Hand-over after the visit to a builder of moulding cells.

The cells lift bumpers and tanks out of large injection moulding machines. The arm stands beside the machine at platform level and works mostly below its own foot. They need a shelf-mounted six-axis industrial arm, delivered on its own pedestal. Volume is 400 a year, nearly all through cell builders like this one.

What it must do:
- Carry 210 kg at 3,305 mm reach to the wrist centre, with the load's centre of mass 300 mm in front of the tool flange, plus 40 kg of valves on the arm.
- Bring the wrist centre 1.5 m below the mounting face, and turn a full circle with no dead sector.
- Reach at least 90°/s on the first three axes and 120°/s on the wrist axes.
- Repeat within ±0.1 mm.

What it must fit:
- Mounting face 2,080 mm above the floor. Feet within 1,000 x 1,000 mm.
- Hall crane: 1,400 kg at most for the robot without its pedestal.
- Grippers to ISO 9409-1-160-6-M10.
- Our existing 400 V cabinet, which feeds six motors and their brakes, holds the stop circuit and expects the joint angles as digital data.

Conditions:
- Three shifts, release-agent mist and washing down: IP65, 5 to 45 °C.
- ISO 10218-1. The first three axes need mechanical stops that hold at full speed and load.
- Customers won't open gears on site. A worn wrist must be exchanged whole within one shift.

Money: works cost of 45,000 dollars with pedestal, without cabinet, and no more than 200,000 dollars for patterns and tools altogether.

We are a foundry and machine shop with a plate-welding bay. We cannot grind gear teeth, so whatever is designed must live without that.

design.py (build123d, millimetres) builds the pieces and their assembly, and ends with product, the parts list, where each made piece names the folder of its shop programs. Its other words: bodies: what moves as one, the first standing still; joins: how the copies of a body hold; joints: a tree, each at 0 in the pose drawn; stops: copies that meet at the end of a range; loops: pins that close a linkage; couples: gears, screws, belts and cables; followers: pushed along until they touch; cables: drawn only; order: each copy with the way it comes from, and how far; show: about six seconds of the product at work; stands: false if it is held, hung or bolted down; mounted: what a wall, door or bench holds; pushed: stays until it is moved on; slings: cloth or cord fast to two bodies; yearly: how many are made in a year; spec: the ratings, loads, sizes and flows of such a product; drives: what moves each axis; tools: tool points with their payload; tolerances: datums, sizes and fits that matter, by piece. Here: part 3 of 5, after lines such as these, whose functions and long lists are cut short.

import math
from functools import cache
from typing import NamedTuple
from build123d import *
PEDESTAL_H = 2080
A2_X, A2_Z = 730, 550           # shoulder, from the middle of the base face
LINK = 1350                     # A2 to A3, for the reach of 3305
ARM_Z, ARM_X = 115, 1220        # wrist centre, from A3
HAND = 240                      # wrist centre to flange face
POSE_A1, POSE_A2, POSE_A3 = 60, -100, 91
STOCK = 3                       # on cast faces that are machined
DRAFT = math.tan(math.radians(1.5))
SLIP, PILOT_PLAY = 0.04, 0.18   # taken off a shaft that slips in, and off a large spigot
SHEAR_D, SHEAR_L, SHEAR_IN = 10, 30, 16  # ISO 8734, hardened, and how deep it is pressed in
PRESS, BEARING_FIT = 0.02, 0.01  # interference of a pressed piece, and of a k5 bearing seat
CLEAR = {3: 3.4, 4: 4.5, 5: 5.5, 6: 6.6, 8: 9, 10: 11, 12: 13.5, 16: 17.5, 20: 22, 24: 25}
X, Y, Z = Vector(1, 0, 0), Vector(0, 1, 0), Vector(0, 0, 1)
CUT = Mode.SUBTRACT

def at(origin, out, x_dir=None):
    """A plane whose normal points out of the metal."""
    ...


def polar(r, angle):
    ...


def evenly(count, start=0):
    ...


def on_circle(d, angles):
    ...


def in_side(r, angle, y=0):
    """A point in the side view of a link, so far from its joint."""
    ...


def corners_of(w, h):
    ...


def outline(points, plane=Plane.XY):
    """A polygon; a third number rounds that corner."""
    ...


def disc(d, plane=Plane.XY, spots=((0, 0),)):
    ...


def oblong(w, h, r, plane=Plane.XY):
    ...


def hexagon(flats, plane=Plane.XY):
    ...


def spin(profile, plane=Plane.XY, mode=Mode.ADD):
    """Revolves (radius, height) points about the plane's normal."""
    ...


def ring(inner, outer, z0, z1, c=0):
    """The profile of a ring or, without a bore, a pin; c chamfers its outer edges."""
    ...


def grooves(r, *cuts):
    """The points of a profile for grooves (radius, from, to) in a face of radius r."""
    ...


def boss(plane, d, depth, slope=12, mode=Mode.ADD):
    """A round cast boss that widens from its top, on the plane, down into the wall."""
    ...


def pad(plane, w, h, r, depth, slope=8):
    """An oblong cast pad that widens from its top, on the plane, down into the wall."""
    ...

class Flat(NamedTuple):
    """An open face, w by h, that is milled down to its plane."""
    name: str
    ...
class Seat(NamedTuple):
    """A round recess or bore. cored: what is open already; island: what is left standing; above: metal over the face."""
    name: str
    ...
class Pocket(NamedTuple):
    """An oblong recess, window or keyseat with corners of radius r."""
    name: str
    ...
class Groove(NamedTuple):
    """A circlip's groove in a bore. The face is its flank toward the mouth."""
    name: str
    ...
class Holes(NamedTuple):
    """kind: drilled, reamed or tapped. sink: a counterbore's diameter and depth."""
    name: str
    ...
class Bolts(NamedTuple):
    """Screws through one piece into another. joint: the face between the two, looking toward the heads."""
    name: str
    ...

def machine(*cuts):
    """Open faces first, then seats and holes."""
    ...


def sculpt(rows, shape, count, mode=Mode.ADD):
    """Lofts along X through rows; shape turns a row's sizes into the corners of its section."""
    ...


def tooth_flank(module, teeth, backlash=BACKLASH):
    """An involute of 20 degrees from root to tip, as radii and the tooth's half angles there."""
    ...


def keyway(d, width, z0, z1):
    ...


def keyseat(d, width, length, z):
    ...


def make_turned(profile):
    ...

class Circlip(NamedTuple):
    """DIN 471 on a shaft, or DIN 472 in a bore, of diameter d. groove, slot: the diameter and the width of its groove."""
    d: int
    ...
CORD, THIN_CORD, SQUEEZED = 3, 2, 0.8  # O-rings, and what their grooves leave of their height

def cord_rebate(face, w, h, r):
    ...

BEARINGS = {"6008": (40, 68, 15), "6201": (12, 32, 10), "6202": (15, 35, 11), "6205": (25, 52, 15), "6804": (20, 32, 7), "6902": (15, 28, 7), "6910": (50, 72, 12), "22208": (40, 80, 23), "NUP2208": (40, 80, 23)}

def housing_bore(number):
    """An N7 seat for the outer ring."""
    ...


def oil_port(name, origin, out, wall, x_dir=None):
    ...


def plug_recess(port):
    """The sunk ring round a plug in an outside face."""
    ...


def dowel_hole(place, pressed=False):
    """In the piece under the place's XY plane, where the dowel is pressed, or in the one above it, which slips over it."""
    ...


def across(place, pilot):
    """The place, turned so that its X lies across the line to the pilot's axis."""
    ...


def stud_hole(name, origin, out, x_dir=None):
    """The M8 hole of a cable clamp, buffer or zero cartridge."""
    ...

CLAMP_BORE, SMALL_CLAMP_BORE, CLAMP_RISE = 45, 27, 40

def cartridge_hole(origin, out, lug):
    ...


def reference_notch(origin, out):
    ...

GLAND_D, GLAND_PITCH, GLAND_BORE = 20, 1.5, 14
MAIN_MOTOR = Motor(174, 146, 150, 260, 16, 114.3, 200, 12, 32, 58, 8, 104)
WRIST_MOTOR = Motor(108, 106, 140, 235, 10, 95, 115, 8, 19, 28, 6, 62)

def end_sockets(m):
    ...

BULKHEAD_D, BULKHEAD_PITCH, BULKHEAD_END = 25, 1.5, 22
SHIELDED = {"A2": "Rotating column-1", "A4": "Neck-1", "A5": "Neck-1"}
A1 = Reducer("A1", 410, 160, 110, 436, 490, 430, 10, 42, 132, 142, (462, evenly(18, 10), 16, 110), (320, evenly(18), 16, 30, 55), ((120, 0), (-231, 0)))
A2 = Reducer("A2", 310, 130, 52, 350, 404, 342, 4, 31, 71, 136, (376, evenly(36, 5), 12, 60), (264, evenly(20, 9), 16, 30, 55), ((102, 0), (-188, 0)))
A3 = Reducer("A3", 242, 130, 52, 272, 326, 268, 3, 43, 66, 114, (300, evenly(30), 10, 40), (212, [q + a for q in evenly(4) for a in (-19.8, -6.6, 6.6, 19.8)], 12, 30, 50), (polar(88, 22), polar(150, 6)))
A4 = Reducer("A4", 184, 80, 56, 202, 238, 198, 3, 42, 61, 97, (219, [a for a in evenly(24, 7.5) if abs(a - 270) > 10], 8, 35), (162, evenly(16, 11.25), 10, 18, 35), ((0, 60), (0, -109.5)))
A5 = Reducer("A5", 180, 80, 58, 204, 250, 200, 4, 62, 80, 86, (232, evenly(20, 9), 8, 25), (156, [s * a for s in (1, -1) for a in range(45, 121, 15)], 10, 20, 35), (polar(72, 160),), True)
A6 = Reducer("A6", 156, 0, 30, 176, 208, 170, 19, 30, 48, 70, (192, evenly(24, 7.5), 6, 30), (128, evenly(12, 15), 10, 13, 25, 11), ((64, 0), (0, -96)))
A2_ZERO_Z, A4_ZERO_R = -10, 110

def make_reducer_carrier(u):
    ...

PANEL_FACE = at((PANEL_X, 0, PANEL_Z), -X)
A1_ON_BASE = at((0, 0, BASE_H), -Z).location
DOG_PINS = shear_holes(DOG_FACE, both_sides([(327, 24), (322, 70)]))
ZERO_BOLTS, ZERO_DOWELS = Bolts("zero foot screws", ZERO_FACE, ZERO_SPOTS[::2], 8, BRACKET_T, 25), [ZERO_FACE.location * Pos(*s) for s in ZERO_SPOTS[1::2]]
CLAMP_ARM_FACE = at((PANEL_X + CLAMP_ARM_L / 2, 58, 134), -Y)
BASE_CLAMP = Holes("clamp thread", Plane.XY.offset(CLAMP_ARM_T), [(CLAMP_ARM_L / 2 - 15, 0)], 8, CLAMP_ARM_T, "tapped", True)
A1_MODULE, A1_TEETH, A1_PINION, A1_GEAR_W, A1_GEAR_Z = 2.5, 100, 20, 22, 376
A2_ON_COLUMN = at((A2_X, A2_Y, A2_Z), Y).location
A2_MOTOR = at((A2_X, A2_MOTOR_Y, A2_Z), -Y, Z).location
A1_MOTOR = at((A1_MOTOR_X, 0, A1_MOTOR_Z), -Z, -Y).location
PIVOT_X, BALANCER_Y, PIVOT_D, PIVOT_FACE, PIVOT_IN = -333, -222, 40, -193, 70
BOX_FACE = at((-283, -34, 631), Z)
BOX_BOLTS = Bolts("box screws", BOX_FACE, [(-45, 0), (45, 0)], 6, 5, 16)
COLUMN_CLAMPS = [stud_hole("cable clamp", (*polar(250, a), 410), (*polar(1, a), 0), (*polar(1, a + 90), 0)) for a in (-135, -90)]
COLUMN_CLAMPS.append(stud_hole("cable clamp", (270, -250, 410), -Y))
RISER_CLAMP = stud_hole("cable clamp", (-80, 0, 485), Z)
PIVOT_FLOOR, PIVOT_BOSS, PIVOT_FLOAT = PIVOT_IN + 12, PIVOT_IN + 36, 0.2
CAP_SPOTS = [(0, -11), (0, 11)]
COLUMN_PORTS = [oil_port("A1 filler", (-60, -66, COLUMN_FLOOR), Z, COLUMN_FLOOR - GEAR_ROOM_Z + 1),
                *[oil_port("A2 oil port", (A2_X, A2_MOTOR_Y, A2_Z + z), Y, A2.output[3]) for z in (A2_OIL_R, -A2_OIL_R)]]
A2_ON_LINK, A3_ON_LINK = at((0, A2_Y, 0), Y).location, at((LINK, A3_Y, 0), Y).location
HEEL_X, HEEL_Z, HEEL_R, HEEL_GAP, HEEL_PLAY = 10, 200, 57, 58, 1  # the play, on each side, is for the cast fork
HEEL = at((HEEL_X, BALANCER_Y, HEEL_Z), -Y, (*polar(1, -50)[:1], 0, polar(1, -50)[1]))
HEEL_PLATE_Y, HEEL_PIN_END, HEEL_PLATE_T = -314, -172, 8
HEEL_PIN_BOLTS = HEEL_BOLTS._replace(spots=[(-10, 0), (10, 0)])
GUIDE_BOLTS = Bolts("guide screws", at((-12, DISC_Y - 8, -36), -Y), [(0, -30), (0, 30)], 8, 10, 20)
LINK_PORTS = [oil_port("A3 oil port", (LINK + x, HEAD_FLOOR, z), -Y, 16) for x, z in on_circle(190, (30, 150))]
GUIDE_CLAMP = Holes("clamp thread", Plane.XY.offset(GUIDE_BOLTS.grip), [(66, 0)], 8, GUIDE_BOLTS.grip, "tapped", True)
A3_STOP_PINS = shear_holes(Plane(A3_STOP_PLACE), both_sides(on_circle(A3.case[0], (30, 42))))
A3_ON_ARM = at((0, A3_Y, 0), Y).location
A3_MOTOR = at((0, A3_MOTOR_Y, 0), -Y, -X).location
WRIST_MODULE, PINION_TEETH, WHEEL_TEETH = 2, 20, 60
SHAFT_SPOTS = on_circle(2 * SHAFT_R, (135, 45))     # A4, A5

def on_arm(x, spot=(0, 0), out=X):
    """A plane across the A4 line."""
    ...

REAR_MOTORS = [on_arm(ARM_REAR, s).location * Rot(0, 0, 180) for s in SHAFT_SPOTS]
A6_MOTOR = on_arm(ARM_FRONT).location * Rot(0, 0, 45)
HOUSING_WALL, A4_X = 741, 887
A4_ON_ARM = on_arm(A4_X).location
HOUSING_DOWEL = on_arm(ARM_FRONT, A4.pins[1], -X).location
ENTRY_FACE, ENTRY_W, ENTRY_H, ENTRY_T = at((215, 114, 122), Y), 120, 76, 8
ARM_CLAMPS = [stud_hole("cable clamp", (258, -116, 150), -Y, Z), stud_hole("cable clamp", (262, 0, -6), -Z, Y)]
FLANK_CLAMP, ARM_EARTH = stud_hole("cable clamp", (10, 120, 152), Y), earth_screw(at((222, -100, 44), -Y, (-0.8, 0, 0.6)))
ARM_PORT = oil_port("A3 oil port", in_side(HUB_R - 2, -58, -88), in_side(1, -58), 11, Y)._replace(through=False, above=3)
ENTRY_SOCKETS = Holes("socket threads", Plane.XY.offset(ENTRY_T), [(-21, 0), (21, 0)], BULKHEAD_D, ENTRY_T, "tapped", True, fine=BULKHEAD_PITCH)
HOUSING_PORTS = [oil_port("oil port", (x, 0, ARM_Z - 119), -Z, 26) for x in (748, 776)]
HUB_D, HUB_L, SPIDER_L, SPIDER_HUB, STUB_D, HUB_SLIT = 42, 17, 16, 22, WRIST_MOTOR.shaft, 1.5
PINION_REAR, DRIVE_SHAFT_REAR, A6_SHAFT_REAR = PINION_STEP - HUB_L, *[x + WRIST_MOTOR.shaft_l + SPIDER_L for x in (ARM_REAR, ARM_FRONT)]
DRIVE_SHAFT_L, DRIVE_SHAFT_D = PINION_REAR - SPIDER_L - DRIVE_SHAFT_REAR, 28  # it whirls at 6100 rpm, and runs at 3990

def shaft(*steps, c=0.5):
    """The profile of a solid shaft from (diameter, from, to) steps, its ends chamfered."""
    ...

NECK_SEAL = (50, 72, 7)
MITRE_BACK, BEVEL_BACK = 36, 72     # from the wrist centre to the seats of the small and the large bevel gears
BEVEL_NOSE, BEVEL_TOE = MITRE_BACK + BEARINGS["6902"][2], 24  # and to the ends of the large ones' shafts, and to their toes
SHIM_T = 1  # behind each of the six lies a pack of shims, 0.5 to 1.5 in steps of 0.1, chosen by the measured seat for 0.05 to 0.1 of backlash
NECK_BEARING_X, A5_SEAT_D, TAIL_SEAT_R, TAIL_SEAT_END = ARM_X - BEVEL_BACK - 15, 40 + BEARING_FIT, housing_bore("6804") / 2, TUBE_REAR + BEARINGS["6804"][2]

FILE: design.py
# Module, teeth, face width, bore, hub, back, key. At A5's peak the large pair carries 77 N m: 2.7 kN on a tooth, 215 MPa at its root, 410 with the load factors.
# Its shaft and keyway end in the hub, behind the teeth, which stand on a rim of 7 round the seat of the A6 shaft's bearing
BEVEL, MITRE = (3, 22, 14, 40 - PRESS, 56, BEVEL_BACK - SHIM_T, 8, housing_bore("6902")), (2, 22, 10, 15 - PRESS, 26, MITRE_BACK - SHIM_T, 5)


def make_bevel(module, teeth, face, bore, hub, back, key, nose=0):
    """A bought mitre gear with its apex at the origin. nose: a smaller bore under the teeth."""
    tip, cone, lean = 0.9 * module, module * teeth / math.sqrt(2), math.sqrt(0.5)
    on_cone = lambda k, h: (k * lean * (cone + h), -k * lean * (cone - h))
    toe, heel = on_cone(1 - face / cone, -1.5 * module), on_cone(1, -2 * module)
    with BuildSketch() as gap:  # that of the spur gear on the back cone
        flank = [polar(r, 180 * lean / teeth - half) for r, half in tooth_flank(module, teeth / lean)]
        with BuildLine():
            Spline(flank)
            Spline([(x, -y) for x, y in flank])
            for x, y in (flank[0], flank[-1]):
                Line((x, y), (x, -y))
        make_face()
    with BuildPart() as gear:
        step = [(bore / 2, -BEVEL_NOSE - 3), (bore / 2 + 3.5, -BEVEL_NOSE - 3), (bore / 2 + 3.5, SHIM_T - BEVEL_NOSE), (nose / 2, SHIM_T - BEVEL_NOSE)] if nose else []
        spin([((nose or bore) / 2, toe[1]), toe, on_cone(1 - face / cone, tip), on_cone(1, tip), heel, (hub / 2, heel[1]), (hub / 2, 3 - back), (hub / 2 - 3, -back), (bore / 2, -back), *step])
        with BuildPart(mode=Mode.PRIVATE) as cutter:
            loft([Plane((0, 0, -k * cone / lean), (1, 0, 1), (-1, 0, 1)) * scale(gap.face(), k, about=(0, 0, 0), mode=Mode.PRIVATE) for k in (0.96 - face / cone, 1.1)], ruled=True)
        with PolarLocations(0, teeth):
            add(cutter.part, mode=CUT)
        keyway(bore, key, -back, -BEVEL_NOSE - 1 if nose else 0)
        if nose:  # faced off at the toe, so that the small gears pass
            extrude(disc(2 * cone), -BEVEL_TOE, mode=CUT)
    return gear.part


# ---------------------------------------------------------------- Neck: origin at the wrist centre
A5_Y, NECK_SIDE, NECK_FRONT, NECK_HEAD_R = 44, -56, 48, 60
NECK_REAR = A4_X - ARM_X
A4_ON_NECK, A5_ON_NECK = at((NECK_REAR, 0, 0), X).location, at((0, A5_Y, 0), -Y).location
# x, right, left, half height, chamfer, blend
NECK = [(NECK_REAR + 10, -62, 62, 62, 36, 30), (-290, -59, 59, 59, 34, 28), (-220, -57, 52, 59, 30, 16), (-140, -54, 43, 56, 25, 10), (-70, -53, 42, 53, 22, 10), (-10, -53, 42, 52, 22, 10)]
NECK_BORE, NECK_CORE, ROOM_BACK, NECK_SEAT_END = 72, 62, 54, NECK_BEARING_X - ARM_X
NECK_CLIP = Circlip(68, 2.5, 6.1, 71, 2.65)
NECK_PORTS = [oil_port("oil port", (-282, 0, 59), Z, 18), oil_port("oil port", (0, -16, NECK_HEAD_R), Z, 32)]  # for the shank and the bevel gears; they drain with A4 at 180
NECK_NOTCHES = (-140, -40)
A4_CARTRIDGE, A5_ZERO_R = cartridge_hole((NECK_REAR + A4.output[3], 0, -A4_ZERO_R), X, A4.output[3]), 136
NECK_JIG = [*NECK_PORTS, A4_CARTRIDGE, reference_notch((-A5_ZERO_R, 43, 0), Y), dowel_hole(A4_ON_NECK * A4.dowels[0], True), dowel_hole(A5_ON_NECK * A5.dowels[0], True)]
NECK_RECESSES = Holes("clamping recesses", at((0, A5_Y, 0), Y), [A5.output_bolts.spots[k] for k in (0, 2, 3, 5, 6, 8, 9, 11)], 15, 5, above=STOCK + 1, point=118)  # for screw heads on the mill
NECK_CUTS = [Flat("A4 face", at((NECK_REAR, 0, -13), -X), 204, 230, 8),
             Seat("A4 pilot", at((NECK_REAR, 0, 0), -X), A4.spigot, 6, NECK_CORE),
             A4.output_bolts.placed(A4_ON_NECK).clear._replace(face=at((NECK_REAR, 0, 0), -X), depth=A4.output[3] + 1),
             Seat("A5 face", at((0, A5_Y, 0), Y), 188, 0, NECK_CORE - 4, 0, above=STOCK + 1),
             Seat("A5 pilot", at((0, A5_Y, 0), Y), A5.spigot, 5, NECK_CORE - 4),
             Seat("bevel passage", at((0, A5_Y, 0), Y), NECK_BORE, A5_Y, NECK_CORE - 4, 0),
             Seat("side face", at((0, NECK_SIDE, 0), -Y), 112, 0, NECK_CORE - 4, 0, above=STOCK + 1),
             Seat("support bearing seat", at((0, NECK_SIDE, 0), -Y), housing_bore("6910"), NECK_SEAL[2] + BEARINGS["6910"][2], NECK_CORE - 4),
             A5.output_bolts.placed(A5_ON_NECK).clear._replace(face=at((0, A5_Y, 0), Y)),
             Seat("front face", at((NECK_FRONT, 0, 0), X), NECK_BORE + 4, 0, 0, 0, above=46),
             Seat("gear room", at((NECK_FRONT, 0, 0), X), NECK_BORE, NECK_FRONT + ROOM_BACK, NECK_BORE - STOCK),
             Seat("A5 shaft bearing seat", at((-ROOM_BACK, 0, 0), X), housing_bore("6008"), -NECK_SEAT_END - ROOM_BACK, BEARINGS["6008"][1] - STOCK, 0),
             Groove("circlip groove", at((NECK_CLIP.slot - BEVEL_BACK, 0, 0), X), NECK_CLIP.d, NECK_CLIP.groove, NECK_CLIP.slot)]


def neck_section(right, left, half, chamfer, r):
    """Parted at z = 0."""
    lean = DRAFT * (half - chamfer)
    top = [(left - lean, half - chamfer, r), (left - 0.6 * chamfer, half, r), (right + 1.3 * chamfer, half, r), (right + lean, half - chamfer, r)]
    return [(left, 0, 0), *top, (right, 0, 0), *[(y, -z, b) for y, z, b in top[::-1]]]


@cache
def neck_skin():
    flange, face = A4.output[3], A5_Y - A5.output[3]
    with BuildPart() as skin:
        sculpt(NECK, neck_section, 14)
        for a in NECK_NOTCHES:
            out = Vector(0, *polar(1, a))
            loft([outline(p, at(X * -285 + out * r, out, X)) for r, p in ((53, [(-4, -4), (6, -1), (6, 1), (-4, 4)]), (67, [(-10, -28), (40, -4), (40, 4), (-10, 28)]))], mode=CUT)
        extrude(oblong(50, 26, 13, at(A4_CARTRIDGE.face.origin + Z * 12, X, Z)), -flange - STOCK)
        spin([(0, -STOCK), (98, -STOCK), (98, flange, 3), (66, flange, 4), (50, flange + 14), (0, flange + 14)], at((NECK_REAR, 0, 0), X))
        spin([(0, NECK_SIDE - STOCK), (NECK_HEAD_R - 10, NECK_SIDE - STOCK), (NECK_HEAD_R, NECK_SIDE + 10, 8), (NECK_HEAD_R, face, 4), (92, face, 3), (92, A5_Y + STOCK), (0, A5_Y + STOCK)], at((0, 0, 0), Y))
        spin([(0, 0), (42, 0), (42, NECK_FRONT + STOCK), (0, NECK_FRONT + STOCK)], at((0, 0, 0), X))
    return skin.part


def neck_core():
    with BuildPart() as core:
        steps = [(NECK_CORE, NECK_REAR - 45, NECK_REAR + 14), (88, NECK_REAR + 34, -250), (NECK_CORE, -150, NECK_SEAT_END + 2), (BEARINGS["6008"][1] - STOCK, NECK_SEAT_END + 2, 2 - ROOM_BACK), (NECK_BORE - STOCK, 2 - ROOM_BACK, 140)]
        spin(shaft(*steps), at((0, 0, 0), X))
        extrude(disc(NECK_CORE - 4, at((0, NECK_SIDE - 40, 0), Y)), A5_Y - NECK_SIDE + 80)
    return core.part


def make_neck():
    with BuildPart() as neck:
        add(neck_skin())
        add(neck_core(), mode=CUT)
        machine(*NECK_CUTS, *NECK_JIG, NECK_RECESSES)
    return neck.part


A5_INPUT_KEY = keyseat(40, 8, 16, A5_Y - BEVEL_BACK + 13)


def make_a5_input():
    """The input shaft of the A5 reducer, in the reducer's frame."""
    with BuildPart() as part:
        spin(shaft((A5.bore - 0.1, -A5.length - 4, -60), (A5.bore + 8, -60, -50), (A5.bore - 0.1, -50, A5_Y - BEVEL_BACK), (40, A5_Y - BEVEL_BACK, A5_Y - BEVEL_NOSE - 1)))
        machine(A5_INPUT_KEY)
    return part.part


def make_carrier_for_input(u, z0, z1):
    """A carrier with the groove that locates its input shaft."""
    with BuildPart() as carrier:
        add(make_reducer_carrier(u))
        spin(ring(0, u.bore + 9, z0 - 0.05, z1 + 0.05), mode=CUT)
    return carrier.part


# ---------------------------------------------------------------- Swing housing: origin at the wrist centre
A6_X = 216
A6_ON_SWING = at((A6_X, 0, 0), X).location
SWING_FRONT, DRUM_FACE, DRUM_R = A6_X - A6.seat, A5_Y + A5.top, 124
FORK_RIGHT, FORK_LEFT, COVER_Y, GEAR_FLOOR = -60, 48, -112, -76
SIDE_TEETH, SIDE_W = 27, 18
IDLER_X = WRIST_MODULE * SIDE_TEETH
FRONT_X = 2 * IDLER_X
COVER_FACE = at((0, COVER_Y, 0), -Y)
SIDE_OUTLINE = [(-58, 0, 150), (-46, -62, 16), (50, -67, 600), (146, -60, 14), (156, 0, 150), (146, 60, 14), (50, 67, 600), (-46, 62, 16)]
COVER_BOLTS = Bolts("cover screws", COVER_FACE, [(x, s * z) for x, z in ((-36, 49), (48, 55), (132, 49)) for s in (1, -1)], 5, 3, 12, 5)
SLEEVE_OD, SLEEVE_FLANGE, SLEEVE_FLANGE_T = 50 + BEARING_FIT, 74, 6
COVER_REBATE = cord_rebate(COVER_FACE.shift_origin((IDLER_X, COVER_Y, 0)), FRONT_X + 85, 85, 42.5)
SLEEVE_BOLTS = Bolts("sleeve screws", Plane.XY.offset(-GEAR_FLOOR), on_circle(63, evenly(4, 45)), 5, SLEEVE_FLANGE_T, 14)
CARTRIDGES = [at((x, 0, 0), -Y).location for x in (0, FRONT_X)]
IDLER_PIN_IN = 11
# x, right, left, half height, chamfer, blend
BRIDGE = [(40, -104, 98, 50, 14, 10), (80, -108, 100, 84, 40, 26), (115, -108, 101, 98, 55, 44), (SWING_FRONT - 12, -100, 100, 100, 58, 60)]
BEVEL_PORTS = [oil_port("oil port", origin, out, 12)._replace(through=False) for origin, out in ((Vector(133, *polar(101, -132)), (0, *polar(1, -132))), ((134, 100.5, -20), Y), ((134, 101, 4), Y))]
SWING_PORTS = [*BEVEL_PORTS, *[oil_port("oil port", (x, -90, -z), -Z, 28) for x, z in ((-4, 64), (22, 65))]]  # of the A6 reducer with its bevel gears, and of the side gears
A5_CARTRIDGE = cartridge_hole((-A5_ZERO_R, FORK_LEFT + 17, 0), Y, 16)
# Each flank of the fork's throat has a shallow channel, with a recess in it for an A5 buffer. The neck meets the buffer, and crushes it before it reaches the iron
CHANNEL_X, CHANNEL_Y, CHANNEL_W, CHANNEL_ANGLE = 66, 3, 76, 52
RECESS_ALONG, RECESS_W, RECESS_DEPTH, RECESS_RUN_OUT = 75, 42, 10, 14
WRIST_BUFFER_HOLES = [stud_hole("buffer thread", X * CHANNEL_X + in_side(RECESS_ALONG, s * CHANNEL_ANGLE, CHANNEL_Y) + in_side(RECESS_DEPTH, s * (CHANNEL_ANGLE - 90)),
                                in_side(1, s * (CHANNEL_ANGLE + 90)), in_side(1, s * CHANNEL_ANGLE)) for s in (1, -1)]
SWING_JIG = [*[Holes("oil way", p.face, [(0, 0)], 10, 96, through=True, above=p.above) for p in BEVEL_PORTS], *map(plug_recess, SWING_PORTS), *SWING_PORTS, A5_CARTRIDGE, *WRIST_BUFFER_HOLES]
SWING_CUTS = [Flat("A5 face", at((0, DRUM_FACE, 0), Y), 256, 256, 8),
              Seat("A5 pilot", at((0, DRUM_FACE, 0), Y), A5.nose, DRUM_FACE - FORK_LEFT, 196),
              A5.case_bolts.placed(A5_ON_NECK).tapped,
              Flat("cover face", COVER_FACE.shift_origin((50, COVER_Y, 0)), 230, 150, 8),
              Pocket("gear room", COVER_FACE.shift_origin((IDLER_X, COVER_Y, 0)), FRONT_X + 80, 80, 40, GEAR_FLOOR - COVER_Y), COVER_REBATE,
              Seat("cross sleeve bore", at((0, GEAR_FLOOR, 0), -Y), SLEEVE_OD + SLIP, FORK_RIGHT - GEAR_FLOOR + 1),
              Seat("front sleeve bore", at((FRONT_X, GEAR_FLOOR, 0), -Y), SLEEVE_OD + SLIP, -GEAR_FLOOR - 10, 42),
              Holes("idler pin", at((IDLER_X, GEAR_FLOOR, 0), -Y), [(0, 0)], 12, IDLER_PIN_IN - 1, "reamed"),
              *[SLEEVE_BOLTS.placed(c).tapped for c in CARTRIDGES], COVER_BOLTS.tapped,
              Flat("A6 face", at((SWING_FRONT, 0, 0), X), 216, 216, 8),
              Seat("A6 pilot", at((SWING_FRONT, 0, 0), X), A6.body, A6.length - A6.seat + 2, 44),
              Seat("bevel room", at((A6_X - A6.length - 2, 0, 0), X), 52, A6_X - A6.length - FRONT_X - 10, 44, 0),
              A6.case_bolts.placed(A6_ON_SWING).tapped, dowel_hole(A6_ON_SWING * A6.dowels[1])]
# Four of the A5 threads are drilled through, to hold the casting on the mill
SWING_CLAMPING = SWING_CUTS[2]._replace(spots=[s for s in SWING_CUTS[2].spots if s[0] < -50][::2], d=6.8, kind="drilled", depth=DRUM_FACE - FORK_LEFT + 8, through=True, above=STOCK + 1)


def bridge_section(right, left, half, chamfer, r):
    lean = DRAFT * (half - chamfer)
    top = [(left - lean, half - chamfer, r), (left - chamfer, half, r), (right + chamfer, half, r), (right + lean, half - chamfer, r)]
    return [(left, 0, 0), *top, (right, 0, 0), *[(y, -z, b) for y, z, b in top[::-1]]]


def fork_gap():
    """The room in which the neck swings."""
    with BuildPart() as gap:
        for reach, y0 in ((69, FORK_RIGHT - 10), (97, 8)):
            knee = (reach + 2 - 71) / 0.637 if reach > 71 else 8
            half = [(reach + DRAFT * max(knee, 8), max(knee, 8), 0), (71 + 0.637 * 140, 140, 0), (-140, 140, 0)]
            extrude(outline([(reach, 0), *half, *[(x, -z) for x, z, _ in half[::-1]]], at((0, y0, 0), Y)), FORK_LEFT + 10 - y0)
        wide = 150 * DRAFT
        extrude(outline([(FORK_RIGHT, 0), (FORK_RIGHT - wide, -150), (FORK_LEFT + wide, -150), (FORK_LEFT, 0), (FORK_LEFT + wide, 150), (FORK_RIGHT - wide, 150)], Plane.YZ), 200, both=True, mode=Mode.INTERSECT)
    return gap.part


@cache
def swing_skin():
    with BuildPart() as skin:
        sculpt(BRIDGE, bridge_section, 10)
        spin([(0, -36), (92, -36), (103, -16, 8), (103, STOCK), (0, STOCK)], at((SWING_FRONT, 0, 0), X))
        spin([(0, FORK_LEFT - 2), (DRUM_R, FORK_LEFT - 2), (DRUM_R, DRUM_FACE + STOCK), (0, DRUM_FACE + STOCK)], at((0, 0, 0), Y))
        extrude(outline(SIDE_OUTLINE, COVER_FACE.offset(STOCK)), COVER_Y - FORK_RIGHT - STOCK - 2)
        loft([outline([(26, -z0), (x, -z1), (x, z1), (26, z0)], at((0, y, 0), Y)) for y, x, z0, z1 in ((FORK_LEFT - 2, 150, 120, 76), (80, 146, 119, 50), (DRUM_FACE - 3, 128, 118, 22))])
        add(fork_gap(), mode=CUT)
        for s, hole in zip((1, -1), WRIST_BUFFER_HOLES):
            loft([oblong(2 * (CHANNEL_X + x), CHANNEL_W + 2 * DRAFT * z, 12, at((0, CHANNEL_Y, s * z), Z)) for x, z in ((0, 0), polar(150, CHANNEL_ANGLE))], mode=CUT)
            mouth = Plane(hole.face.location * Pos(RECESS_RUN_OUT / 2, 0, RECESS_DEPTH + 1))  # it runs out along the pull
            loft([oblong(RECESS_W, RECESS_W, 18, hole.face), oblong(RECESS_W + RECESS_RUN_OUT + 4, RECESS_W + 4, 20, mouth)], mode=CUT)
        extrude(oblong(44, 26, 13, at(A5_CARTRIDGE.face.origin + X * 9, Y)), -A5_CARTRIDGE.depth)
    return skin.part


def swing_core():
    with BuildPart() as core:
        extrude(disc(196, at((0, FORK_LEFT - 1, 0), Y)), 100)
        spin(shaft((44, FRONT_X + 1, A6_X - A6.length + 1), (A6.body - 8, A6_X - A6.length + 1, SWING_FRONT + 40), c=3), at((0, 0, 0), X))  # leaves a wall of 11 toward the fork
        extrude(oblong(FRONT_X + 74, 74, 37, at((IDLER_X, GEAR_FLOOR - STOCK, 0), -Y)), 66)
        extrude(disc(42, at((FRONT_X, 0, 0), -Y)), 90)
    return core.part


def make_swing_housing():
    with BuildPart() as swing:
        add(swing_skin())
        add(swing_core(), mode=CUT)
        machine(*SWING_CUTS, *SWING_JIG, SWING_CLAMPING)
    return swing.part


SLEEVE_TOP, SLEEVE_SEAT_R = SLEEVE_FLANGE_T - GEAR_FLOOR, housing_bore("6202") / 2
SLEEVE_SEAL_Z, SLEEVE_GROOVE_R = -GEAR_FLOOR - 7, (SLEEVE_OD + SLIP) / 2 - SQUEEZED * THIN_CORD
BEARING_SLEEVE = [(SLEEVE_SEAT_R, MITRE_BACK + 0.5), (18, MITRE_BACK), (24.2, MITRE_BACK), (SLEEVE_OD / 2, MITRE_BACK + 0.8), *grooves(SLEEVE_OD / 2, (SLEEVE_GROOVE_R, SLEEVE_SEAL_Z - 1.4, SLEEVE_SEAL_Z + 1.4)),
                  (SLEEVE_OD / 2, -GEAR_FLOOR), (SLEEVE_FLANGE / 2, -GEAR_FLOOR), (SLEEVE_FLANGE / 2, SLEEVE_TOP - 0.5), (SLEEVE_FLANGE / 2 - 0.5, SLEEVE_TOP),
                  (18, SLEEVE_TOP), (SLEEVE_SEAT_R, SLEEVE_TOP - 0.5), (SLEEVE_SEAT_R, SLEEVE_TOP - 11), (15.5, SLEEVE_TOP - 11), (15.5, MITRE_BACK + 11), (SLEEVE_SEAT_R, MITRE_BACK + 11)]
SIDE_GEAR_Y = SLEEVE_TOP + 7
# A cross shaft's collar stands between its two bearings. Its mitre gear is pressed on at the bench; its side gear slides on in the wrist, and a screw in the shaft's end draws it home
CROSS_END, END_WASHER_T = SIDE_GEAR_Y + SIDE_W - 0.5, 4
CROSS_JOURNALS = (15 + BEARING_FIT, 17, MITRE_BACK + 11), (15 + BEARING_FIT, SLEEVE_TOP - 11, SLEEVE_TOP), (15 - PRESS, SLEEVE_TOP, CROSS_END)
CROSS_SHAFT = shaft(CROSS_JOURNALS[0], (20, MITRE_BACK + 11, SLEEVE_TOP - 11), *CROSS_JOURNALS[1:])
CROSS_KEYS = [keyseat(15, 5, 14, z) for z in (27, SIDE_GEAR_Y + 7)]
END_BOLT = Bolts("end screw", Plane.XY.offset(CROSS_END), [(0, 0)], 5, END_WASHER_T + 0.5, 14)
CROSS_CUTS, END_WASHER = [*CROSS_KEYS, END_BOLT.tapped], ring(CLEAR[END_BOLT.size], 22, 0, END_WASHER_T, 0.5)
SIDE_GEAR, SIDE_SPACER = (SIDE_TEETH, 15, SIDE_W, 5), ring(15.2, 21, 0, SIDE_GEAR_Y - SLEEVE_TOP, 0.5)
# The idler's pin is carried at both ends, by the housing and by the cover, which also shuts in its bearings: 2.2 kN at the motor's peak give 120 MPa
IDLER_Y, IDLER_END, IDLER_W = SIDE_GEAR_Y - 0.5, -COVER_Y - 0.5, BEARINGS["6201"][2]
IDLER = (SIDE_TEETH, 32 - PRESS, IDLER_END - IDLER_Y, 0, IDLER_W)
IDLER_JOURNALS = (12 + 2 * PRESS, -GEAR_FLOOR - IDLER_PIN_IN + 2, -GEAR_FLOOR), (12 + BEARING_FIT, IDLER_Y, IDLER_END), (12 - PRESS, IDLER_END, 8 - COVER_Y)
IDLER_PIN = shaft(IDLER_JOURNALS[0], (18, -GEAR_FLOOR, IDLER_Y), *IDLER_JOURNALS[1:])
COVER_RIM, COVER_CROWN = 8, 16
COVER_CUTS = [Flat("joint face", at((50, 0, 0), -Z), 230, 150), Holes("idler pin", at((IDLER_X, 0, 0), -Z), [(0, 0)], 12, 9, "reamed"), COVER_BOLTS.clear._replace(face=Plane.XY.offset(COVER_RIM), above=6)]


def cover_skin():
    with BuildPart() as skin:
        extrude(outline(SIDE_OUTLINE, Plane.XY.offset(-STOCK)), COVER_CROWN + STOCK + 1, taper=3)
        with BuildSketch(Plane.YZ):
            with BuildLine():
                ThreePointArc((-70, COVER_RIM - 2), (0, COVER_CROWN), (70, COVER_RIM - 2))
                Polyline((70, COVER_RIM - 2), (70, 30), (-70, 30), (-70, COVER_RIM - 2))
            make_face()
        extrude(amount=170, both=True, mode=CUT)
        extrude(oblong(FRONT_X + 76, 76, 38, at((IDLER_X, 0, -STOCK), Z)), STOCK + 7, taper=10, mode=CUT)
        boss(at((IDLER_X, 0, -STOCK), -Z), 21, STOCK + 8, 14)
    return skin.part


def make_side_cover():
    with BuildPart() as cover:
        add(cover_skin())
        machine(*COVER_CUTS)
    return cover.part


DOME_R, DOME_RIM, DOME_H, DOME_WALL = 108, 18, 36, 6
DOME_BOLTS = Bolts("dome screws", at((0, 0, -A5.seat), -Z), on_circle(209, evenly(4)), 4, 12, 20, 4)
DOME_RECESSES = [Pocket("drain recess", at((0, y, 21), Z), 46, 26, 7, 0, 10) for y in (80, -80)]
DOME_PORTS = [oil_port("oil port", (0, 0, DOME_H), Z, 14), *[oil_port("oil port", recess.face.origin, Z, 9) for recess in DOME_RECESSES]]
DOME_JIG = [plug_recess(DOME_PORTS[0]), *[Holes("spanner holes", recess.face, [(-16, 0), (16, 0)], 5, 3, above=1, point=118) for recess in DOME_RECESSES]]
DOME_CUTS = [Flat("joint face", at((0, 0, 0), -Z), 2 * DOME_R + 8, 2 * DOME_R + 8), Seat("pilot", at((0, 0, 0), -Z), A5.body, 8, 192),
             DOME_BOLTS.clear._replace(face=Plane.XY.offset(DOME_BOLTS.grip + DOME_BOLTS.sunk), above=8), *DOME_RECESSES, *DOME_PORTS]


def dome_skin():
    with BuildPart() as skin:
        with BuildSketch(Plane.XZ):
            with BuildLine():
                ThreePointArc((0, DOME_H), (50, DOME_H - 3.9), (DOME_R + 2, DOME_RIM - 1))
                Polyline((DOME_R + 2, DOME_RIM - 1), (DOME_R + 3, -STOCK), (96.5, -STOCK), (96, 10), (90, DOME_RIM - 1), (50, DOME_H - DOME_WALL - 4), (18, DOME_H - DOME_WALL - 1), (15, DOME_H - 13), (0, DOME_H - 13), (0, DOME_H))
            make_face()
        revolve(axis=Axis.Z)
        with BuildPart():
            for recess in DOME_RECESSES:
                pad(at((0, recess.face.origin.Y, 13), -Z), 50, 32, 8, 13, 15)
            spin([(0, 0), (DOME_R - 6, 0), (DOME_R - 6, DOME_RIM - 2), (50, DOME_H - DOME_WALL - 1), (0, DOME_H - DOME_WALL)], mode=Mode.INTERSECT)
    return skin.part


def make_dome_cover():
    with BuildPart() as dome:
        add(dome_skin())
        machine(*DOME_CUTS, *DOME_JIG)
    return dome.part


A6_INPUT_KEY = keyseat(15, 5, 14, FRONT_X - A6_X + 27)


def make_a6_input():
    """The input shaft of the A6 reducer, in the reducer's frame."""
    back = FRONT_X - A6_X
    with BuildPart() as part:
        spin(shaft((15, back + 17, back + MITRE_BACK), (A6.bore - 0.1, back + MITRE_BACK, -50), (A6.bore + 8, -50, -42), (26, -42, -16)))
        machine(A6_INPUT_KEY)
    return part.part


# Tool flange to ISO 9409-1-160-6-M10: bolt circle 160, centring bore 100 H7, pin hole 10 H7
FLANGE_T, FLANGE_SKIRT = HAND - A6_X, 16
TOOL_FLANGE = [(0, 0), (A6.face / 2, 0), (A6.face / 2, 0.8 - FLANGE_SKIRT), (A6.face / 2 + 0.8, -FLANGE_SKIRT), (101, -FLANGE_SKIRT), (102, 1 - FLANGE_SKIRT), (102, 4), (97, 4), (97, 10), (100, 10), (100, FLANGE_T - 1), (99, FLANGE_T),
               (50.8, FLANGE_T), (50, FLANGE_T - 0.8), (50, FLANGE_T - 8), (0, FLANGE_T - 8)]
FLANGE_CUTS = [A6.output_bolts.clear, Holes("tool threads", Plane.XY.offset(FLANGE_T), on_circle(160, evenly(6, 30)), 10, 15, "tapped"), Holes("tool pin", Plane.XY.offset(FLANGE_T), [(80, 0)], 10, 12, "reamed")]
FLANGE_JIG = [dowel_hole(A6.dowels[0]), reference_notch((0, 102, 5 - FLANGE_SKIRT), Y)]  # A6 is mastered by bringing this mark in line with the one on its reducer


# ---------------------------------------------------------------- Counterbalance: lengths from the rear pivot
EYE_R, EYE_W, EYE_NECK, EYE_STUD = 56, 50, 82, 28
EYE_BEARING = BEARINGS["22208"]
EYE_OUTLINE_R = 20
EYE_CUTS = [Seat("shoulder bore", Plane.XY.offset(EYE_W / 2), 72, EYE_W + 1, 64, 0), Seat("bearing seat", Plane.XY.offset(EYE_W / 2), EYE_BEARING[1] - 2 * PRESS, (EYE_W + EYE_BEARING[2]) / 2, 72),
            Holes("stud thread", at((EYE_NECK, 0, 0), X), [(0, 0)], 24, EYE_STUD + 3, "tapped", fine=2)]
BORE, BARREL_D, BARREL_REAR, BARREL_FRONT, ROD_D = 60, 76, 92, 542, 28
PISTON_REAR, PISTON_L, SHORTEST = 104, 36, 863
HEAD_REAR, HEAD_FRONT, HEAD_FLATS, NOSE_D, FAN_X = 506, 620, 85, 60, 582
BARREL_THREAD, PISTON_THREAD, ROD_END = (75, 2), (24, 1.5), SHORTEST - EYE_NECK - PISTON_REAR
THREAD_R, SPIGOT_R, BARREL_SEAL_Z = BARREL_THREAD[0] / 2, BARREL_THREAD[0] / 2 - 2, 536
BOTTOM = [(0, EYE_NECK - EYE_STUD), (10.5, EYE_NECK - EYE_STUD), (12, EYE_NECK - EYE_STUD + 1.5), (12, EYE_NECK - 4), (10.5, EYE_NECK - 4), (10.5, EYE_NECK), (24, EYE_NECK), (BARREL_D / 2, BARREL_REAR - 4), (BARREL_D / 2, BARREL_REAR),
          (BORE / 2 - 0.05, BARREL_REAR), (BORE / 2 - 0.05, PISTON_REAR - 3), (BORE / 2 - 1, PISTON_REAR - 2), (0, PISTON_REAR - 2)]
BARREL = [(BORE / 2, BARREL_REAR), (BARREL_D / 2, BARREL_REAR), (BARREL_D / 2, HEAD_REAR), (THREAD_R - 1.5, HEAD_REAR), (THREAD_R - 1.5, HEAD_REAR + 4), (THREAD_R, HEAD_REAR + 4), (THREAD_R, 525), (SPIGOT_R - 0.03, 527),
          *grooves(SPIGOT_R - 0.03, (SPIGOT_R - SQUEEZED * CORD, BARREL_SEAL_Z - 2, BARREL_SEAL_Z + 2)), (SPIGOT_R - 0.03, BARREL_FRONT - 1), (SPIGOT_R - 1, BARREL_FRONT), (BORE / 2 + 1, BARREL_FRONT), (BORE / 2, BARREL_FRONT - 2)]
BREATHER = Holes("breather thread", at((BARREL_D / 2, 0, PISTON_REAR + 3), X), [(0, 0)], 10, 10, "tapped", True, fine=1)
BREATHER_STUD = 6  # it ends inside the barrel's wall, since the piston passes under it
# Grooves: radius, from, to. Rod and piston run on guide rings and touch no steel
ROD_GUIDE, SEAL_GAP = 594, 0.15
ROD_RING, ROD_SEAL, WIPER = (15.5, 598, 607.7), (18, 612, 619), (18, 624, 629)
PISTON_RINGS, PISTON_SEAL, LAND_SEAL = [(BORE / 2 - 1.5, z, z + 5.6) for z in (4, 26)], (BORE / 2 - 5, 14, 22), (10.9, 28.6, 31.4)
LAND_D, LAND_Z = 25, 24         # the rod's plain land in the piston, whose O-ring keeps the oil from the thread
HEAD_BORE = [(ROD_D / 2 + SEAL_GAP, HEAD_FRONT + 12), *grooves(ROD_D / 2 + SEAL_GAP, ROD_RING, ROD_SEAL, WIPER)[::-1], (ROD_D / 2 + SEAL_GAP, ROD_GUIDE), (18, ROD_GUIDE), (18, BARREL_FRONT + 0.2),
             (SPIGOT_R, BARREL_FRONT + 0.2), (SPIGOT_R, 532), (THREAD_R + 0.2, 530), (THREAD_R + 0.2, 526), (THREAD_R, 526), (THREAD_R, HEAD_REAR)]

HEAD_TOP = at((0, HEAD_FLATS / 2, FAN_X), Y, Z)
FAN_ANGLE, FAN_Z, FAN_SIDE, BLOCK_H, BLOCK_W = 62, 38, 48, 96, 64
BLOCK = [(-30, 0), (30, 0), (50, 46), (23.5, BLOCK_H), (-23.5, BLOCK_H), (-50, 46)]
BLOCK_BOLTS = Bolts("block screws", Plane.XY, corners_of(30, 31), 8, BLOCK_H - 9, 100, 9)
HEAD_CUTS = [BLOCK_BOLTS.placed(HEAD_TOP.location).tapped, Holes("oil way", HEAD_TOP, [(0, 0)], 8, HEAD_FLATS / 2 - 16, through=True)]
FAN_CENTRE = Vector(0, 0, FAN_Z)
FAN_PORTS = [at(FAN_CENTRE + Vector(polar(r, a)[1], 0, polar(r, a)[0]), (polar(1, a)[1], 0, polar(1, a)[0]), Y) for r, a in ((FAN_SIDE, -FAN_ANGLE), (BLOCK_H - FAN_Z, 0), (FAN_SIDE, FAN_ANGLE))]
GAUGE_PORT, VALVE_PORT, BURST_PORT = SMALL_PORTS = at((0, -BLOCK_W / 2, 74), -Y), at((-28, -BLOCK_W / 2, 53), -Y), at((0, BLOCK_W / 2, 60), Y)
BLOCK_CUTS = [BLOCK_BOLTS.clear, Seat("seal recess", at((0, 0, 0), -Z), 19, 2.3, 8, 0),
              Holes("oil way", FAN_PORTS[1], [(0, 0)], 8, BLOCK_H, through=True), *[Holes("oil way", p, [(0, 0)], 8, FAN_SIDE - 1) for p in FAN_PORTS[::2]],
              *[Holes("accumulator port", p, [(0, 0)], 18, 14, "tapped", fine=1.5) for p in FAN_PORTS],
              *[Holes("gauge way", p, [(0, 0)], 4, BLOCK_W / 2) for p in SMALL_PORTS], *[Holes("gauge port", p, [(0, 0)], 10, 10, "tapped", fine=1) for p in SMALL_PORTS]]
PISTON_R, TAIL_R = BORE / 2 - SEAL_GAP, PISTON_THREAD[0] / 2
PISTON = [(TAIL_R, 0), (PISTON_R - 1, 0), (PISTON_R, 1), *grooves(PISTON_R, PISTON_RINGS[0], PISTON_SEAL, PISTON_RINGS[1]), (PISTON_R, PISTON_L - 1), (PISTON_R - 1, PISTON_L),
          (LAND_D / 2 + 0.6, PISTON_L), (LAND_D / 2, PISTON_L - 1.5), (LAND_D / 2, LAND_Z - 1), (TAIL_R, LAND_Z - 1)]
ROD = [(0, 2), (TAIL_R - 1.2, 2), (TAIL_R, 3.2), (TAIL_R, LAND_Z - 3), (TAIL_R - 1.1, LAND_Z - 3), (TAIL_R - 1.1, LAND_Z), ((LAND_D - SLIP) / 2, LAND_Z), *grooves((LAND_D - SLIP) / 2, LAND_SEAL), ((LAND_D - SLIP) / 2, PISTON_L),
       (ROD_D / 2, PISTON_L), (ROD_D / 2, ROD_END - 4), (ROD_D / 2 - 1.5, ROD_END), (10.5, ROD_END), (10.5, ROD_END + 4), (12, ROD_END + 4),
       (12, ROD_END + EYE_STUD - 1.5), (10.5, ROD_END + EYE_STUD), (0, ROD_END + EYE_STUD)]
# The rear eye's cylindrical roller bearing keeps the cylinder upright, and the front one aligns itself. Each eye's two seals keep its grease in, and hold its spacers until the pin is in
EYE_SEALS = (52, EYE_BEARING[1], 10), (52, EYE_CUTS[0].d, 10)
EYE_SPACER = ring(PIVOT_D + 0.2, EYE_SEALS[0][0], 0, (HEEL_GAP - EYE_BEARING[2]) / 2, 0.5)
PIVOT_PIN_L, HEEL_PIN_L = PIVOT_IN + HEEL_GAP, HEEL_PIN_END - HEEL_PLATE_Y
CAP_T = 8
# The pivot pin slides in; the cap's bolts pass through it into the column, and clamp spacers and inner ring
CAP_BOLTS = Bolts("cap screws", Plane.XY.offset(-HEEL_GAP - PIVOT_FLOOR), CAP_SPOTS, 10, CAP_T + HEEL_GAP + PIVOT_FLOOR, 170)
CAP_HOLES = CAP_BOLTS.clear._replace(depth=CAP_T)
PIVOT_PIN_HOLES = [CAP_HOLES._replace(face=at((0, 0, z), out), depth=PIVOT_PIN_L / 2 + 1, through=False, point=118) for z, out in ((0, Z), (-PIVOT_PIN_L, -Z))]
PIVOT_PIN, HEEL_PIN, PIVOT_CAP = shaft((PIVOT_D - 0.01, -PIVOT_PIN_L, 0), c=1), shaft((PIVOT_D - 0.01, -HEEL_PIN_L, 0), c=1), shaft((76, 0, CAP_T), c=1.5)
HEEL_PIN_THREADS = HEEL_PIN_BOLTS._replace(joint=Plane.XY).tapped
# The nitrogen is filled first, and the oil is charged with the link arm upright; the burst disc guards the accumulators' rating
GAS_BAR, CHARGE_BAR, BURST_BAR = 118, 126, 350
# The eyes, the head and the piston are set to their angles and locked with high-strength threadlocker; the static O-rings are of 90 Shore


def make_u_cup(a, b, heel, lips):
    """A seal between two radii, open toward the oil; its lips are drawn into what they press on."""
    middle, waist = (a + b) / 2, (heel + lips) / 2
    return make_turned([(a, heel), (b, heel), (b, waist), (b + 0.3, lips), (middle + 0.8, lips), (middle, waist), (middle - 0.8, lips), (a - 0.3, lips), (a, waist)])


def make_guide_ring(a, b, length):
    """A strip with a gap, which is sprung into its groove."""
    with BuildPart() as guide:
        spin(ring(2 * a, 2 * b, 0.1, length - 0.1))
        extrude(oblong(b, 2, 0, at((b, 0, 0), Z)), length, mode=CUT)
    return guide.part


def eye_blank():
    with BuildSketch() as sketch:
        Circle(EYE_R)
        add(outline([(0, -42), (EYE_NECK, -26), (EYE_NECK, 26), (0, 42)]))
        fillet(sketch.vertices().filter_by(lambda v: 20 < v.X < EYE_NECK - 5), EYE_OUTLINE_R)
        Circle(EYE_CUTS[0].cored / 2, mode=CUT)
    return sketch.sketch


def make_eye():
    with BuildPart() as eye:
        extrude(eye_blank(), EYE_W / 2, both=True)
        machine(*EYE_CUTS)
    return eye.part


def make_cylinder_head():
    with BuildPart() as head:
        extrude(hexagon(HEAD_FLATS, Plane.XY.offset(HEAD_REAR)), HEAD_FRONT - HEAD_REAR)
        spin(ring(0, NOSE_D, HEAD_FRONT, HEAD_FRONT + 12))
        spin([(0, HEAD_REAR), (0, HEAD_FRONT + 12), *HEAD_BORE], mode=CUT)
        machine(*HEAD_CUTS)
    return head.part


def make_manifold():
    with BuildPart() as block:
        extrude(outline(BLOCK, Plane.XZ), BLOCK_W / 2, both=True)
        machine(*BLOCK_CUTS)
    return block.part


def make_accumulator():
    with BuildPart() as bottle:
        spin([(0, -12), (9, -12), (9, 0), (15, 0), (15, 19), (62, 19, 46), (62, 93), (63, 95.5), (62, 98), (62, 172, 46), (15, 172), (15, 190), (12, 193), (0, 193)])
        spin([(0, -12), (4, -12), (4, 26), (55, 26, 39), (55, 92), (30, 70, 20), (0, 70)], mode=CUT)
        spin([(0, 73), (29, 73, 18), (55, 96), (55, 165, 39), (0, 165)], mode=CUT)
    return bottle.part


def make_gauge():
    with BuildPart() as gauge:
        spin([(0, -8), (5, -8), (5, 0), (9, 0), (9, 32), (32, 32), (32, 56), (34, 57), (34, 62), (30, 63), (30, 59), (0, 59)])
    return gauge.part


def make_gauge_dial():
    with BuildPart() as dial:
        spin(ring(3, 60, 59, 61))
        for a in range(-45, 226, 27):
            extrude(oblong(6, 1.2, 0, at((*polar(24, a), 61), Z, (*polar(1, a), 0))), -0.5, mode=CUT)
    return dial.part


def make_gauge_hand():
    # Its spindle stands fast in the dial
    with BuildPart() as hand:
        extrude(outline([polar(22, 118), polar(7, 275), polar(7, 321)], Plane.XY.offset(61)), 1)
        spin(ring(0, 3, 59.5, 62.5))
    return hand.part


def make_filling_valve():
    with BuildPart() as valve:
        spin([(0, -8), (5, -8), (5, 0), (8, 0), (8, 12), (0, 12)])
        extrude(oblong(16, 40, 7, at((0, -12, 10), Z)), 14)
        spin(ring(0, 12, 24, 58), at((0, -24, 0), Z))
    return valve.part


def make_burst_disc():
    """Its cap is closed, and vents to both sides along the cylinder."""
    with BuildPart() as plug:
        extrude(hexagon(17), 14)
        spin(ring(0, 10, -8, 0))
        spin(ring(0, 5, 2, 11), mode=CUT)
        extrude(disc(3, at((0, 0, 8), X)), 12, both=True, mode=CUT)
    return plug.part


# Nineteen folds of 16 would reach 620 pulled flat; the stroke draws them from 122 to 513
FOLDS, FOLD_PITCH, FOLD_R, CUFF_T, CUFF_L = 19, 6.4, (18, 34), 2.5, 12
FOLDS_FROM = HEAD_FRONT + CUFF_L + 2
ROD_CUFF = FOLDS_FROM + FOLDS * FOLD_PITCH


def make_bellows():
    folds = [(r, FOLDS_FROM + (k + j / 2) * FOLD_PITCH) for k in range(FOLDS) for j, r in enumerate(FOLD_R[::-1])]
    skin = [(NOSE_D / 2 + CUFF_T, HEAD_FRONT), (NOSE_D / 2 + CUFF_T, HEAD_FRONT + CUFF_L), *folds, (ROD_D / 2 + CUFF_T, ROD_CUFF), (ROD_D / 2 + CUFF_T, ROD_CUFF + CUFF_L)]
    return make_turned(skin + [(r - CUFF_T, z) for r, z in skin[::-1]])


def make_hose_clip(seat, z):
    d = seat + 2 * CUFF_T
    with BuildPart() as clip:
        spin(ring(d, d + 2, z + 1.5, z + CUFF_L - 1.5))
        extrude(oblong(9, 9, 3, at((-d / 2 - 5, -12, z + CUFF_L / 2), Y)), 24)
    return clip.part


# ---------------------------------------------------------------- Resolver electronics box
BOX_W, BOX_D, BOX_H, BOX_WALL, BOX_FLOOR, LID_T = 158, 114, 92, 6, BOX_BOLTS.grip, 3
BOARD_W, BOARD_D, BOARD_T, BOARD_R, BOARD_HOLE, BOARD_Z = 120, 82, 1.6, 3, 3.2, 16
RESOLVER_SOCKETS, SUPPLY_SOCKET = [(x, y) for y in (34, -34) for x in (-28, 0, 28)], (53, 0)
LID_BOLTS = Bolts("lid screws", Plane.XY.offset(BOX_H), corners_of(BOX_W - 14, BOX_D - 14), 4, LID_T, 12)
LID_REBATE = cord_rebate(LID_BOLTS.joint, BOX_W - 6, BOX_D - 6, 22)
BOARD_BOLTS = Bolts("board screws", Plane.XY.offset(BOARD_Z), corners_of(BOARD_W - 18, BOARD_D - 24), 3, BOARD_T, 8)
BOX_GLANDS = Holes("gland threads", at((BOX_W / 2, 0, 54), X), [(y, z) for z in (-15, 15) for y in (-29, 0, 29)], GLAND_D, 9, "tapped", True, fine=GLAND_PITCH)
DATA_GLAND = BOX_GLANDS._replace(face=at((40, BOX_D / 2, 60), Y), spots=[(0, 0)])
SPARE_GLANDS = DATA_GLAND._replace(spots=[(-58, 0), (-90, 0)])
BOX_CUTS = [Flat("foot", at((0, 0, 0), -Z), BOX_W + 10, BOX_D + 10), Flat("rim", Plane.XY.offset(BOX_H), BOX_W + 16, BOX_D + 16), LID_REBATE, LID_BOLTS.tapped,
            BOX_BOLTS._replace(joint=Plane.XY).clear._replace(sink=(14, 0), above=3), BOARD_BOLTS.tapped._replace(sink=(12, 0), above=3),
            Flat("gland face", BOX_GLANDS.face, BOX_D + 10, BOX_H + 20), BOX_GLANDS, Flat("gland face", DATA_GLAND.face.shift_origin((0, BOX_D / 2, 54)), BOX_W + 10, BOX_H + 20), DATA_GLAND._replace(spots=DATA_GLAND.spots + SPARE_GLANDS.spots)]


def box_skin():
    flare = (BOX_H + 2 * STOCK) * DRAFT
    with BuildPart() as skin:
        loft([oblong(BOX_W + 2 + k, BOX_D + 2 + k, 5, at((1, 1, z), Z)) for z, k in ((-STOCK, -1), (BOX_H + STOCK, 2 * flare - 1))])
        with BuildPart(mode=CUT):
            a, b, c = BOX_W / 2 - BOX_WALL, BOX_D / 2 - BOX_WALL, 12
            loft([outline([(*p, 4) for p in [(a - k, b - c - k), (a - c - k, b - k), (c + k - a, b - k), (k - a, b - c - k), (k - a, c + k - b), (c + k - a, k - b), (a - c - k, k - b), (a - k, c + k - b)]], Plane.XY.offset(z))
                  for z, k in ((BOX_FLOOR + 1.5, flare), (BOX_H + STOCK, 0))])
        for spot in BOARD_BOLTS.spots:
            boss(at((*spot, BOARD_Z + 1.5), Z), 8, BOARD_Z - BOX_FLOOR + 1, 5)
    return skin.part


def make_electronics_box():
    with BuildPart() as box:
        add(box_skin())
        machine(*BOX_CUTS)
    return box.part


def drilled_plate(w, h, r, bolts, d=0):
    with BuildSketch() as blank:
        RectangleRounded(w, h, r)
        with Locations(*bolts.spots):
            Circle((d or CLEAR[bolts.size]) / 2, mode=CUT)
    return blank.sketch


def lid_blank():
    return drilled_plate(BOX_W + 2, BOX_D + 2, 4, LID_BOLTS)


def make_box_lid():
    with BuildPart() as lid:
        extrude(lid_blank(), LID_T)
    return lid.part


def make_resolver_board():
    with BuildPart() as board:
        extrude(drilled_plate(BOARD_W, BOARD_D, BOARD_R, BOARD_BOLTS, BOARD_HOLE), BOARD_T)
    return board.part


# ---------------------------------------------------------------- Where each link stands
ON_COLUMN = Pos(0, 0, PEDESTAL_H)
ON_BASE = ON_COLUMN * Rot(0, 0, -POSE_A1)
ON_FLOOR = Rot(0, 0, -POSE_A1 - 45)
ON_LINK = ON_COLUMN * Pos(A2_X, 0, A2_Z) * Rot(0, POSE_A2, 0)
ON_ARM = ON_LINK * Pos(LINK, 0, 0) * Rot(0, POSE_A3, 0)
ON_WRIST = ON_ARM * Pos(ARM_X, 0, ARM_Z)
FEET = [ON_FLOOR * Rot(0, 0, a) for a in evenly(4)]
ON_PANEL, ON_CLAMP_ARM = ON_BASE * PANEL_FACE.location, ON_BASE * CLAMP_ARM_FACE.location
CASES = [ON_COLUMN * A1_ON_BASE, ON_LINK * A2_ON_LINK, ON_LINK * A3_ON_LINK, ON_ARM * A4_ON_ARM, ON_WRIST * A5_ON_NECK, ON_WRIST * A6_ON_SWING]
CARRIERS = [ON_BASE * A1_ON_BASE, ON_COLUMN * A2_ON_COLUMN, ON_ARM * A3_ON_ARM, *CASES[3:]]
REDUCERS = [A1, A2, A3, A4, A5, A6]
MAIN_MOTORS = [ON_COLUMN * A1_MOTOR, ON_COLUMN * A2_MOTOR, ON_ARM * A3_MOTOR]
WRIST_MOTORS = [ON_ARM * m for m in (*REAR_MOTORS, A6_MOTOR)]
SOCKETS = [[m * s.location for s in sockets] for m, sockets in zip(MAIN_MOTORS + WRIST_MOTORS, [MAIN_MOTOR.sockets()] * 3 + [WRIST_MOTOR.sockets()] * 2 + [end_sockets(WRIST_MOTOR)])]
A1_ROTOR = MAIN_MOTORS[0] * Rot(0, 0, 180 / A1_PINION - 90)
PINIONS = [ON_ARM * on_arm(0, s).location * Rot(0, 0, 180) for s in SHAFT_SPOTS]
A4_LINE = ON_ARM * on_arm(0).location
WHEELS = A4_LINE * Rot(0, 0, 180 / WHEEL_TEETH)
A6_LINE = A4_LINE * Rot(0, 0, 180 / MITRE[1])
DRIVE_SHAFTS = [p * Pos(0, 0, DRIVE_SHAFT_REAR) for p in PINIONS]
SPIDERS = [*[s * Pos(0, 0, z) for s in DRIVE_SHAFTS for z in (-SPIDER_L / 2, DRIVE_SHAFT_L + SPIDER_L / 2)], A6_LINE * Pos(0, 0, A6_SHAFT_REAR - SPIDER_L / 2)]
HUBS = [s * Rot(turn, 0, 0) * Pos(0, 0, -SPIDER_L / 2 - HUB_L) for s in SPIDERS for turn in (0, 180)]
A5_INPUT, A6_INPUT = CASES[4] * Rot(0, 0, 180 / BEVEL[1] - 180 / WHEEL_TEETH), CASES[5] * Rot(0, 0, 180 / MITRE[1])
SIDE_SHAFTS = [ON_WRIST * c for c in CARTRIDGES]
IDLER_AXIS = ON_WRIST * at((IDLER_X, 0, 0), -Y).location
ON_COVER, ON_DOME = ON_WRIST * COVER_FACE.location, CASES[4] * DOME_BOLTS.joint.location
ON_BOX, ON_ENTRY, ON_GUIDE = ON_COLUMN * BOX_FACE.location, ON_ARM * ENTRY_FACE.location, ON_LINK * GUIDE_BOLTS.joint.location
PIVOT, HEEL_POINT = (ON_COLUMN * Pos(PIVOT_X, BALANCER_Y, A2_Z)).position, (ON_LINK * HEEL.location).position
EYE_SPAN = (HEEL_POINT - PIVOT).length
ON_CYLINDER = Plane(PIVOT, HEEL_POINT - PIVOT, (HEEL_POINT - PIVOT).cross(Y)).location
CYLINDER_AXIS, HEAD_AXIS = ON_CYLINDER * at((0, 0, 0), X, Z).location, ON_CYLINDER * at((0, 0, 0), X, Y).location
ROD_AXIS = CYLINDER_AXIS * Pos(0, 0, PISTON_REAR + EYE_SPAN - SHORTEST)
ON_BLOCK = ON_CYLINDER * Pos(FAN_X, 0, HEAD_FLATS / 2)
ACCUMULATORS = [ON_BLOCK * p.location for p in FAN_PORTS]
EYES = [ON_CYLINDER * at((0, 0, 0), -Y).location, ON_CYLINDER * at((EYE_SPAN, 0, 0), -Y, -X).location]
ON_CAP = Plane(PIVOT - Y * HEEL_GAP / 2, X, -Y).location
CLAMPS = [*[ON_COLUMN * c.face.location for c in COLUMN_CLAMPS], ON_GUIDE * GUIDE_CLAMP.face.location * Pos(*GUIDE_CLAMP.spots[0]), *[ON_ARM * c.face.location for c in ARM_CLAMPS],
          ON_CLAMP_ARM * BASE_CLAMP.face.location * Pos(*BASE_CLAMP.spots[0]), ON_COLUMN * RISER_CLAMP.face.location]
ON_FLANK_CLAMP = ON_ARM * FLANK_CLAMP.face.location
HARNESS_R, HARNESS_Z = 250 + CLAMP_RISE, 410
STRAPS = [ON_COLUMN * at((*polar(HARNESS_R, a), HARNESS_Z), (*polar(1, a + 90), 0), -Z).location for a in (-112, -97)]
TIES = [ON_COLUMN * at((150, -HARNESS_R, HARNESS_Z), X, -Z).location, ON_ARM * at((264, -138, 20), (0, 0.4, -1)).location]
SMALL_TIES = [ON_ARM * Plane(p, z_dir=heading).location for p, heading in (((222, 96, -22), (-0.5, 0.6, 0.5)), ((140, 150, 52), (-0.8, 0.1, 0.6)))]
GLANDS = [ON_BOX * h.face.location * Pos(*s) for h in (BOX_GLANDS, DATA_GLAND) for s in h.spots]
BLANKS = [ON_BOX * SPARE_GLANDS.face.location * Pos(*s) for s in SPARE_GLANDS.spots]
BULKHEADS = [ON_ENTRY * ENTRY_SOCKETS.face.location * Pos(*s) for s in ENTRY_SOCKETS.spots]
# The power and the resolver plugs: at the six motors, then outside and inside the entry plate
PLUGS = [[*[s[signal] for s in SOCKETS], *[BULKHEADS[signal] * Rot(turn, 0, 0) * Pos(0, 0, BULKHEAD_END) for turn in (0, 180)]] for signal in (0, 1)]
PORTS = {"housing": ("arm", ON_ARM, HOUSING_PORTS), "neck": ("neck", ON_WRIST, NECK_PORTS), "swing": ("swing", ON_WRIST, SWING_PORTS), "dome": ("swing", ON_DOME, DOME_PORTS),
         "arm": ("arm", ON_ARM, [ARM_PORT]), "column": ("column", ON_COLUMN, COLUMN_PORTS), "link": ("link arm", ON_LINK, LINK_PORTS)}
OIL_PLUGS = [(group, place * port.face.location * Pos(0, 0, -1)) for group, (_, place, ports) in PORTS.items() for port in ports]
# Each pin, with the copy that it is pressed into
DIAMOND_PINS = [*[(holder, across(frame * place, frame)) for u, *frames in zip(REDUCERS, CARRIERS, CASES)
                  for holder, frame, place in zip((SHIELDED.get(u.name, f"{u.name} reducer carrier-1"), f"{u.name} reducer case-1"), frames, u.dowels)],
                ("Wrist housing-1", across(ON_ARM * HOUSING_DOWEL, CASES[3]))]
DOWELS = [("Base-1", ON_BASE * place) for place in ZERO_DOWELS]
PINS = {f"{name}-{k + 1}": pin for name, pins in (("Diamond pin", DIAMOND_PINS), ("Dowel", DOWELS)) for k, pin in enumerate(pins)}
SHEAR_PINS = [frame * holes.face.location * Pos(*s, -SHEAR_IN) for frame, holes in ((ON_BASE, DOG_PINS), (CASES[2], A3_STOP_PINS)) for s in holes.spots]
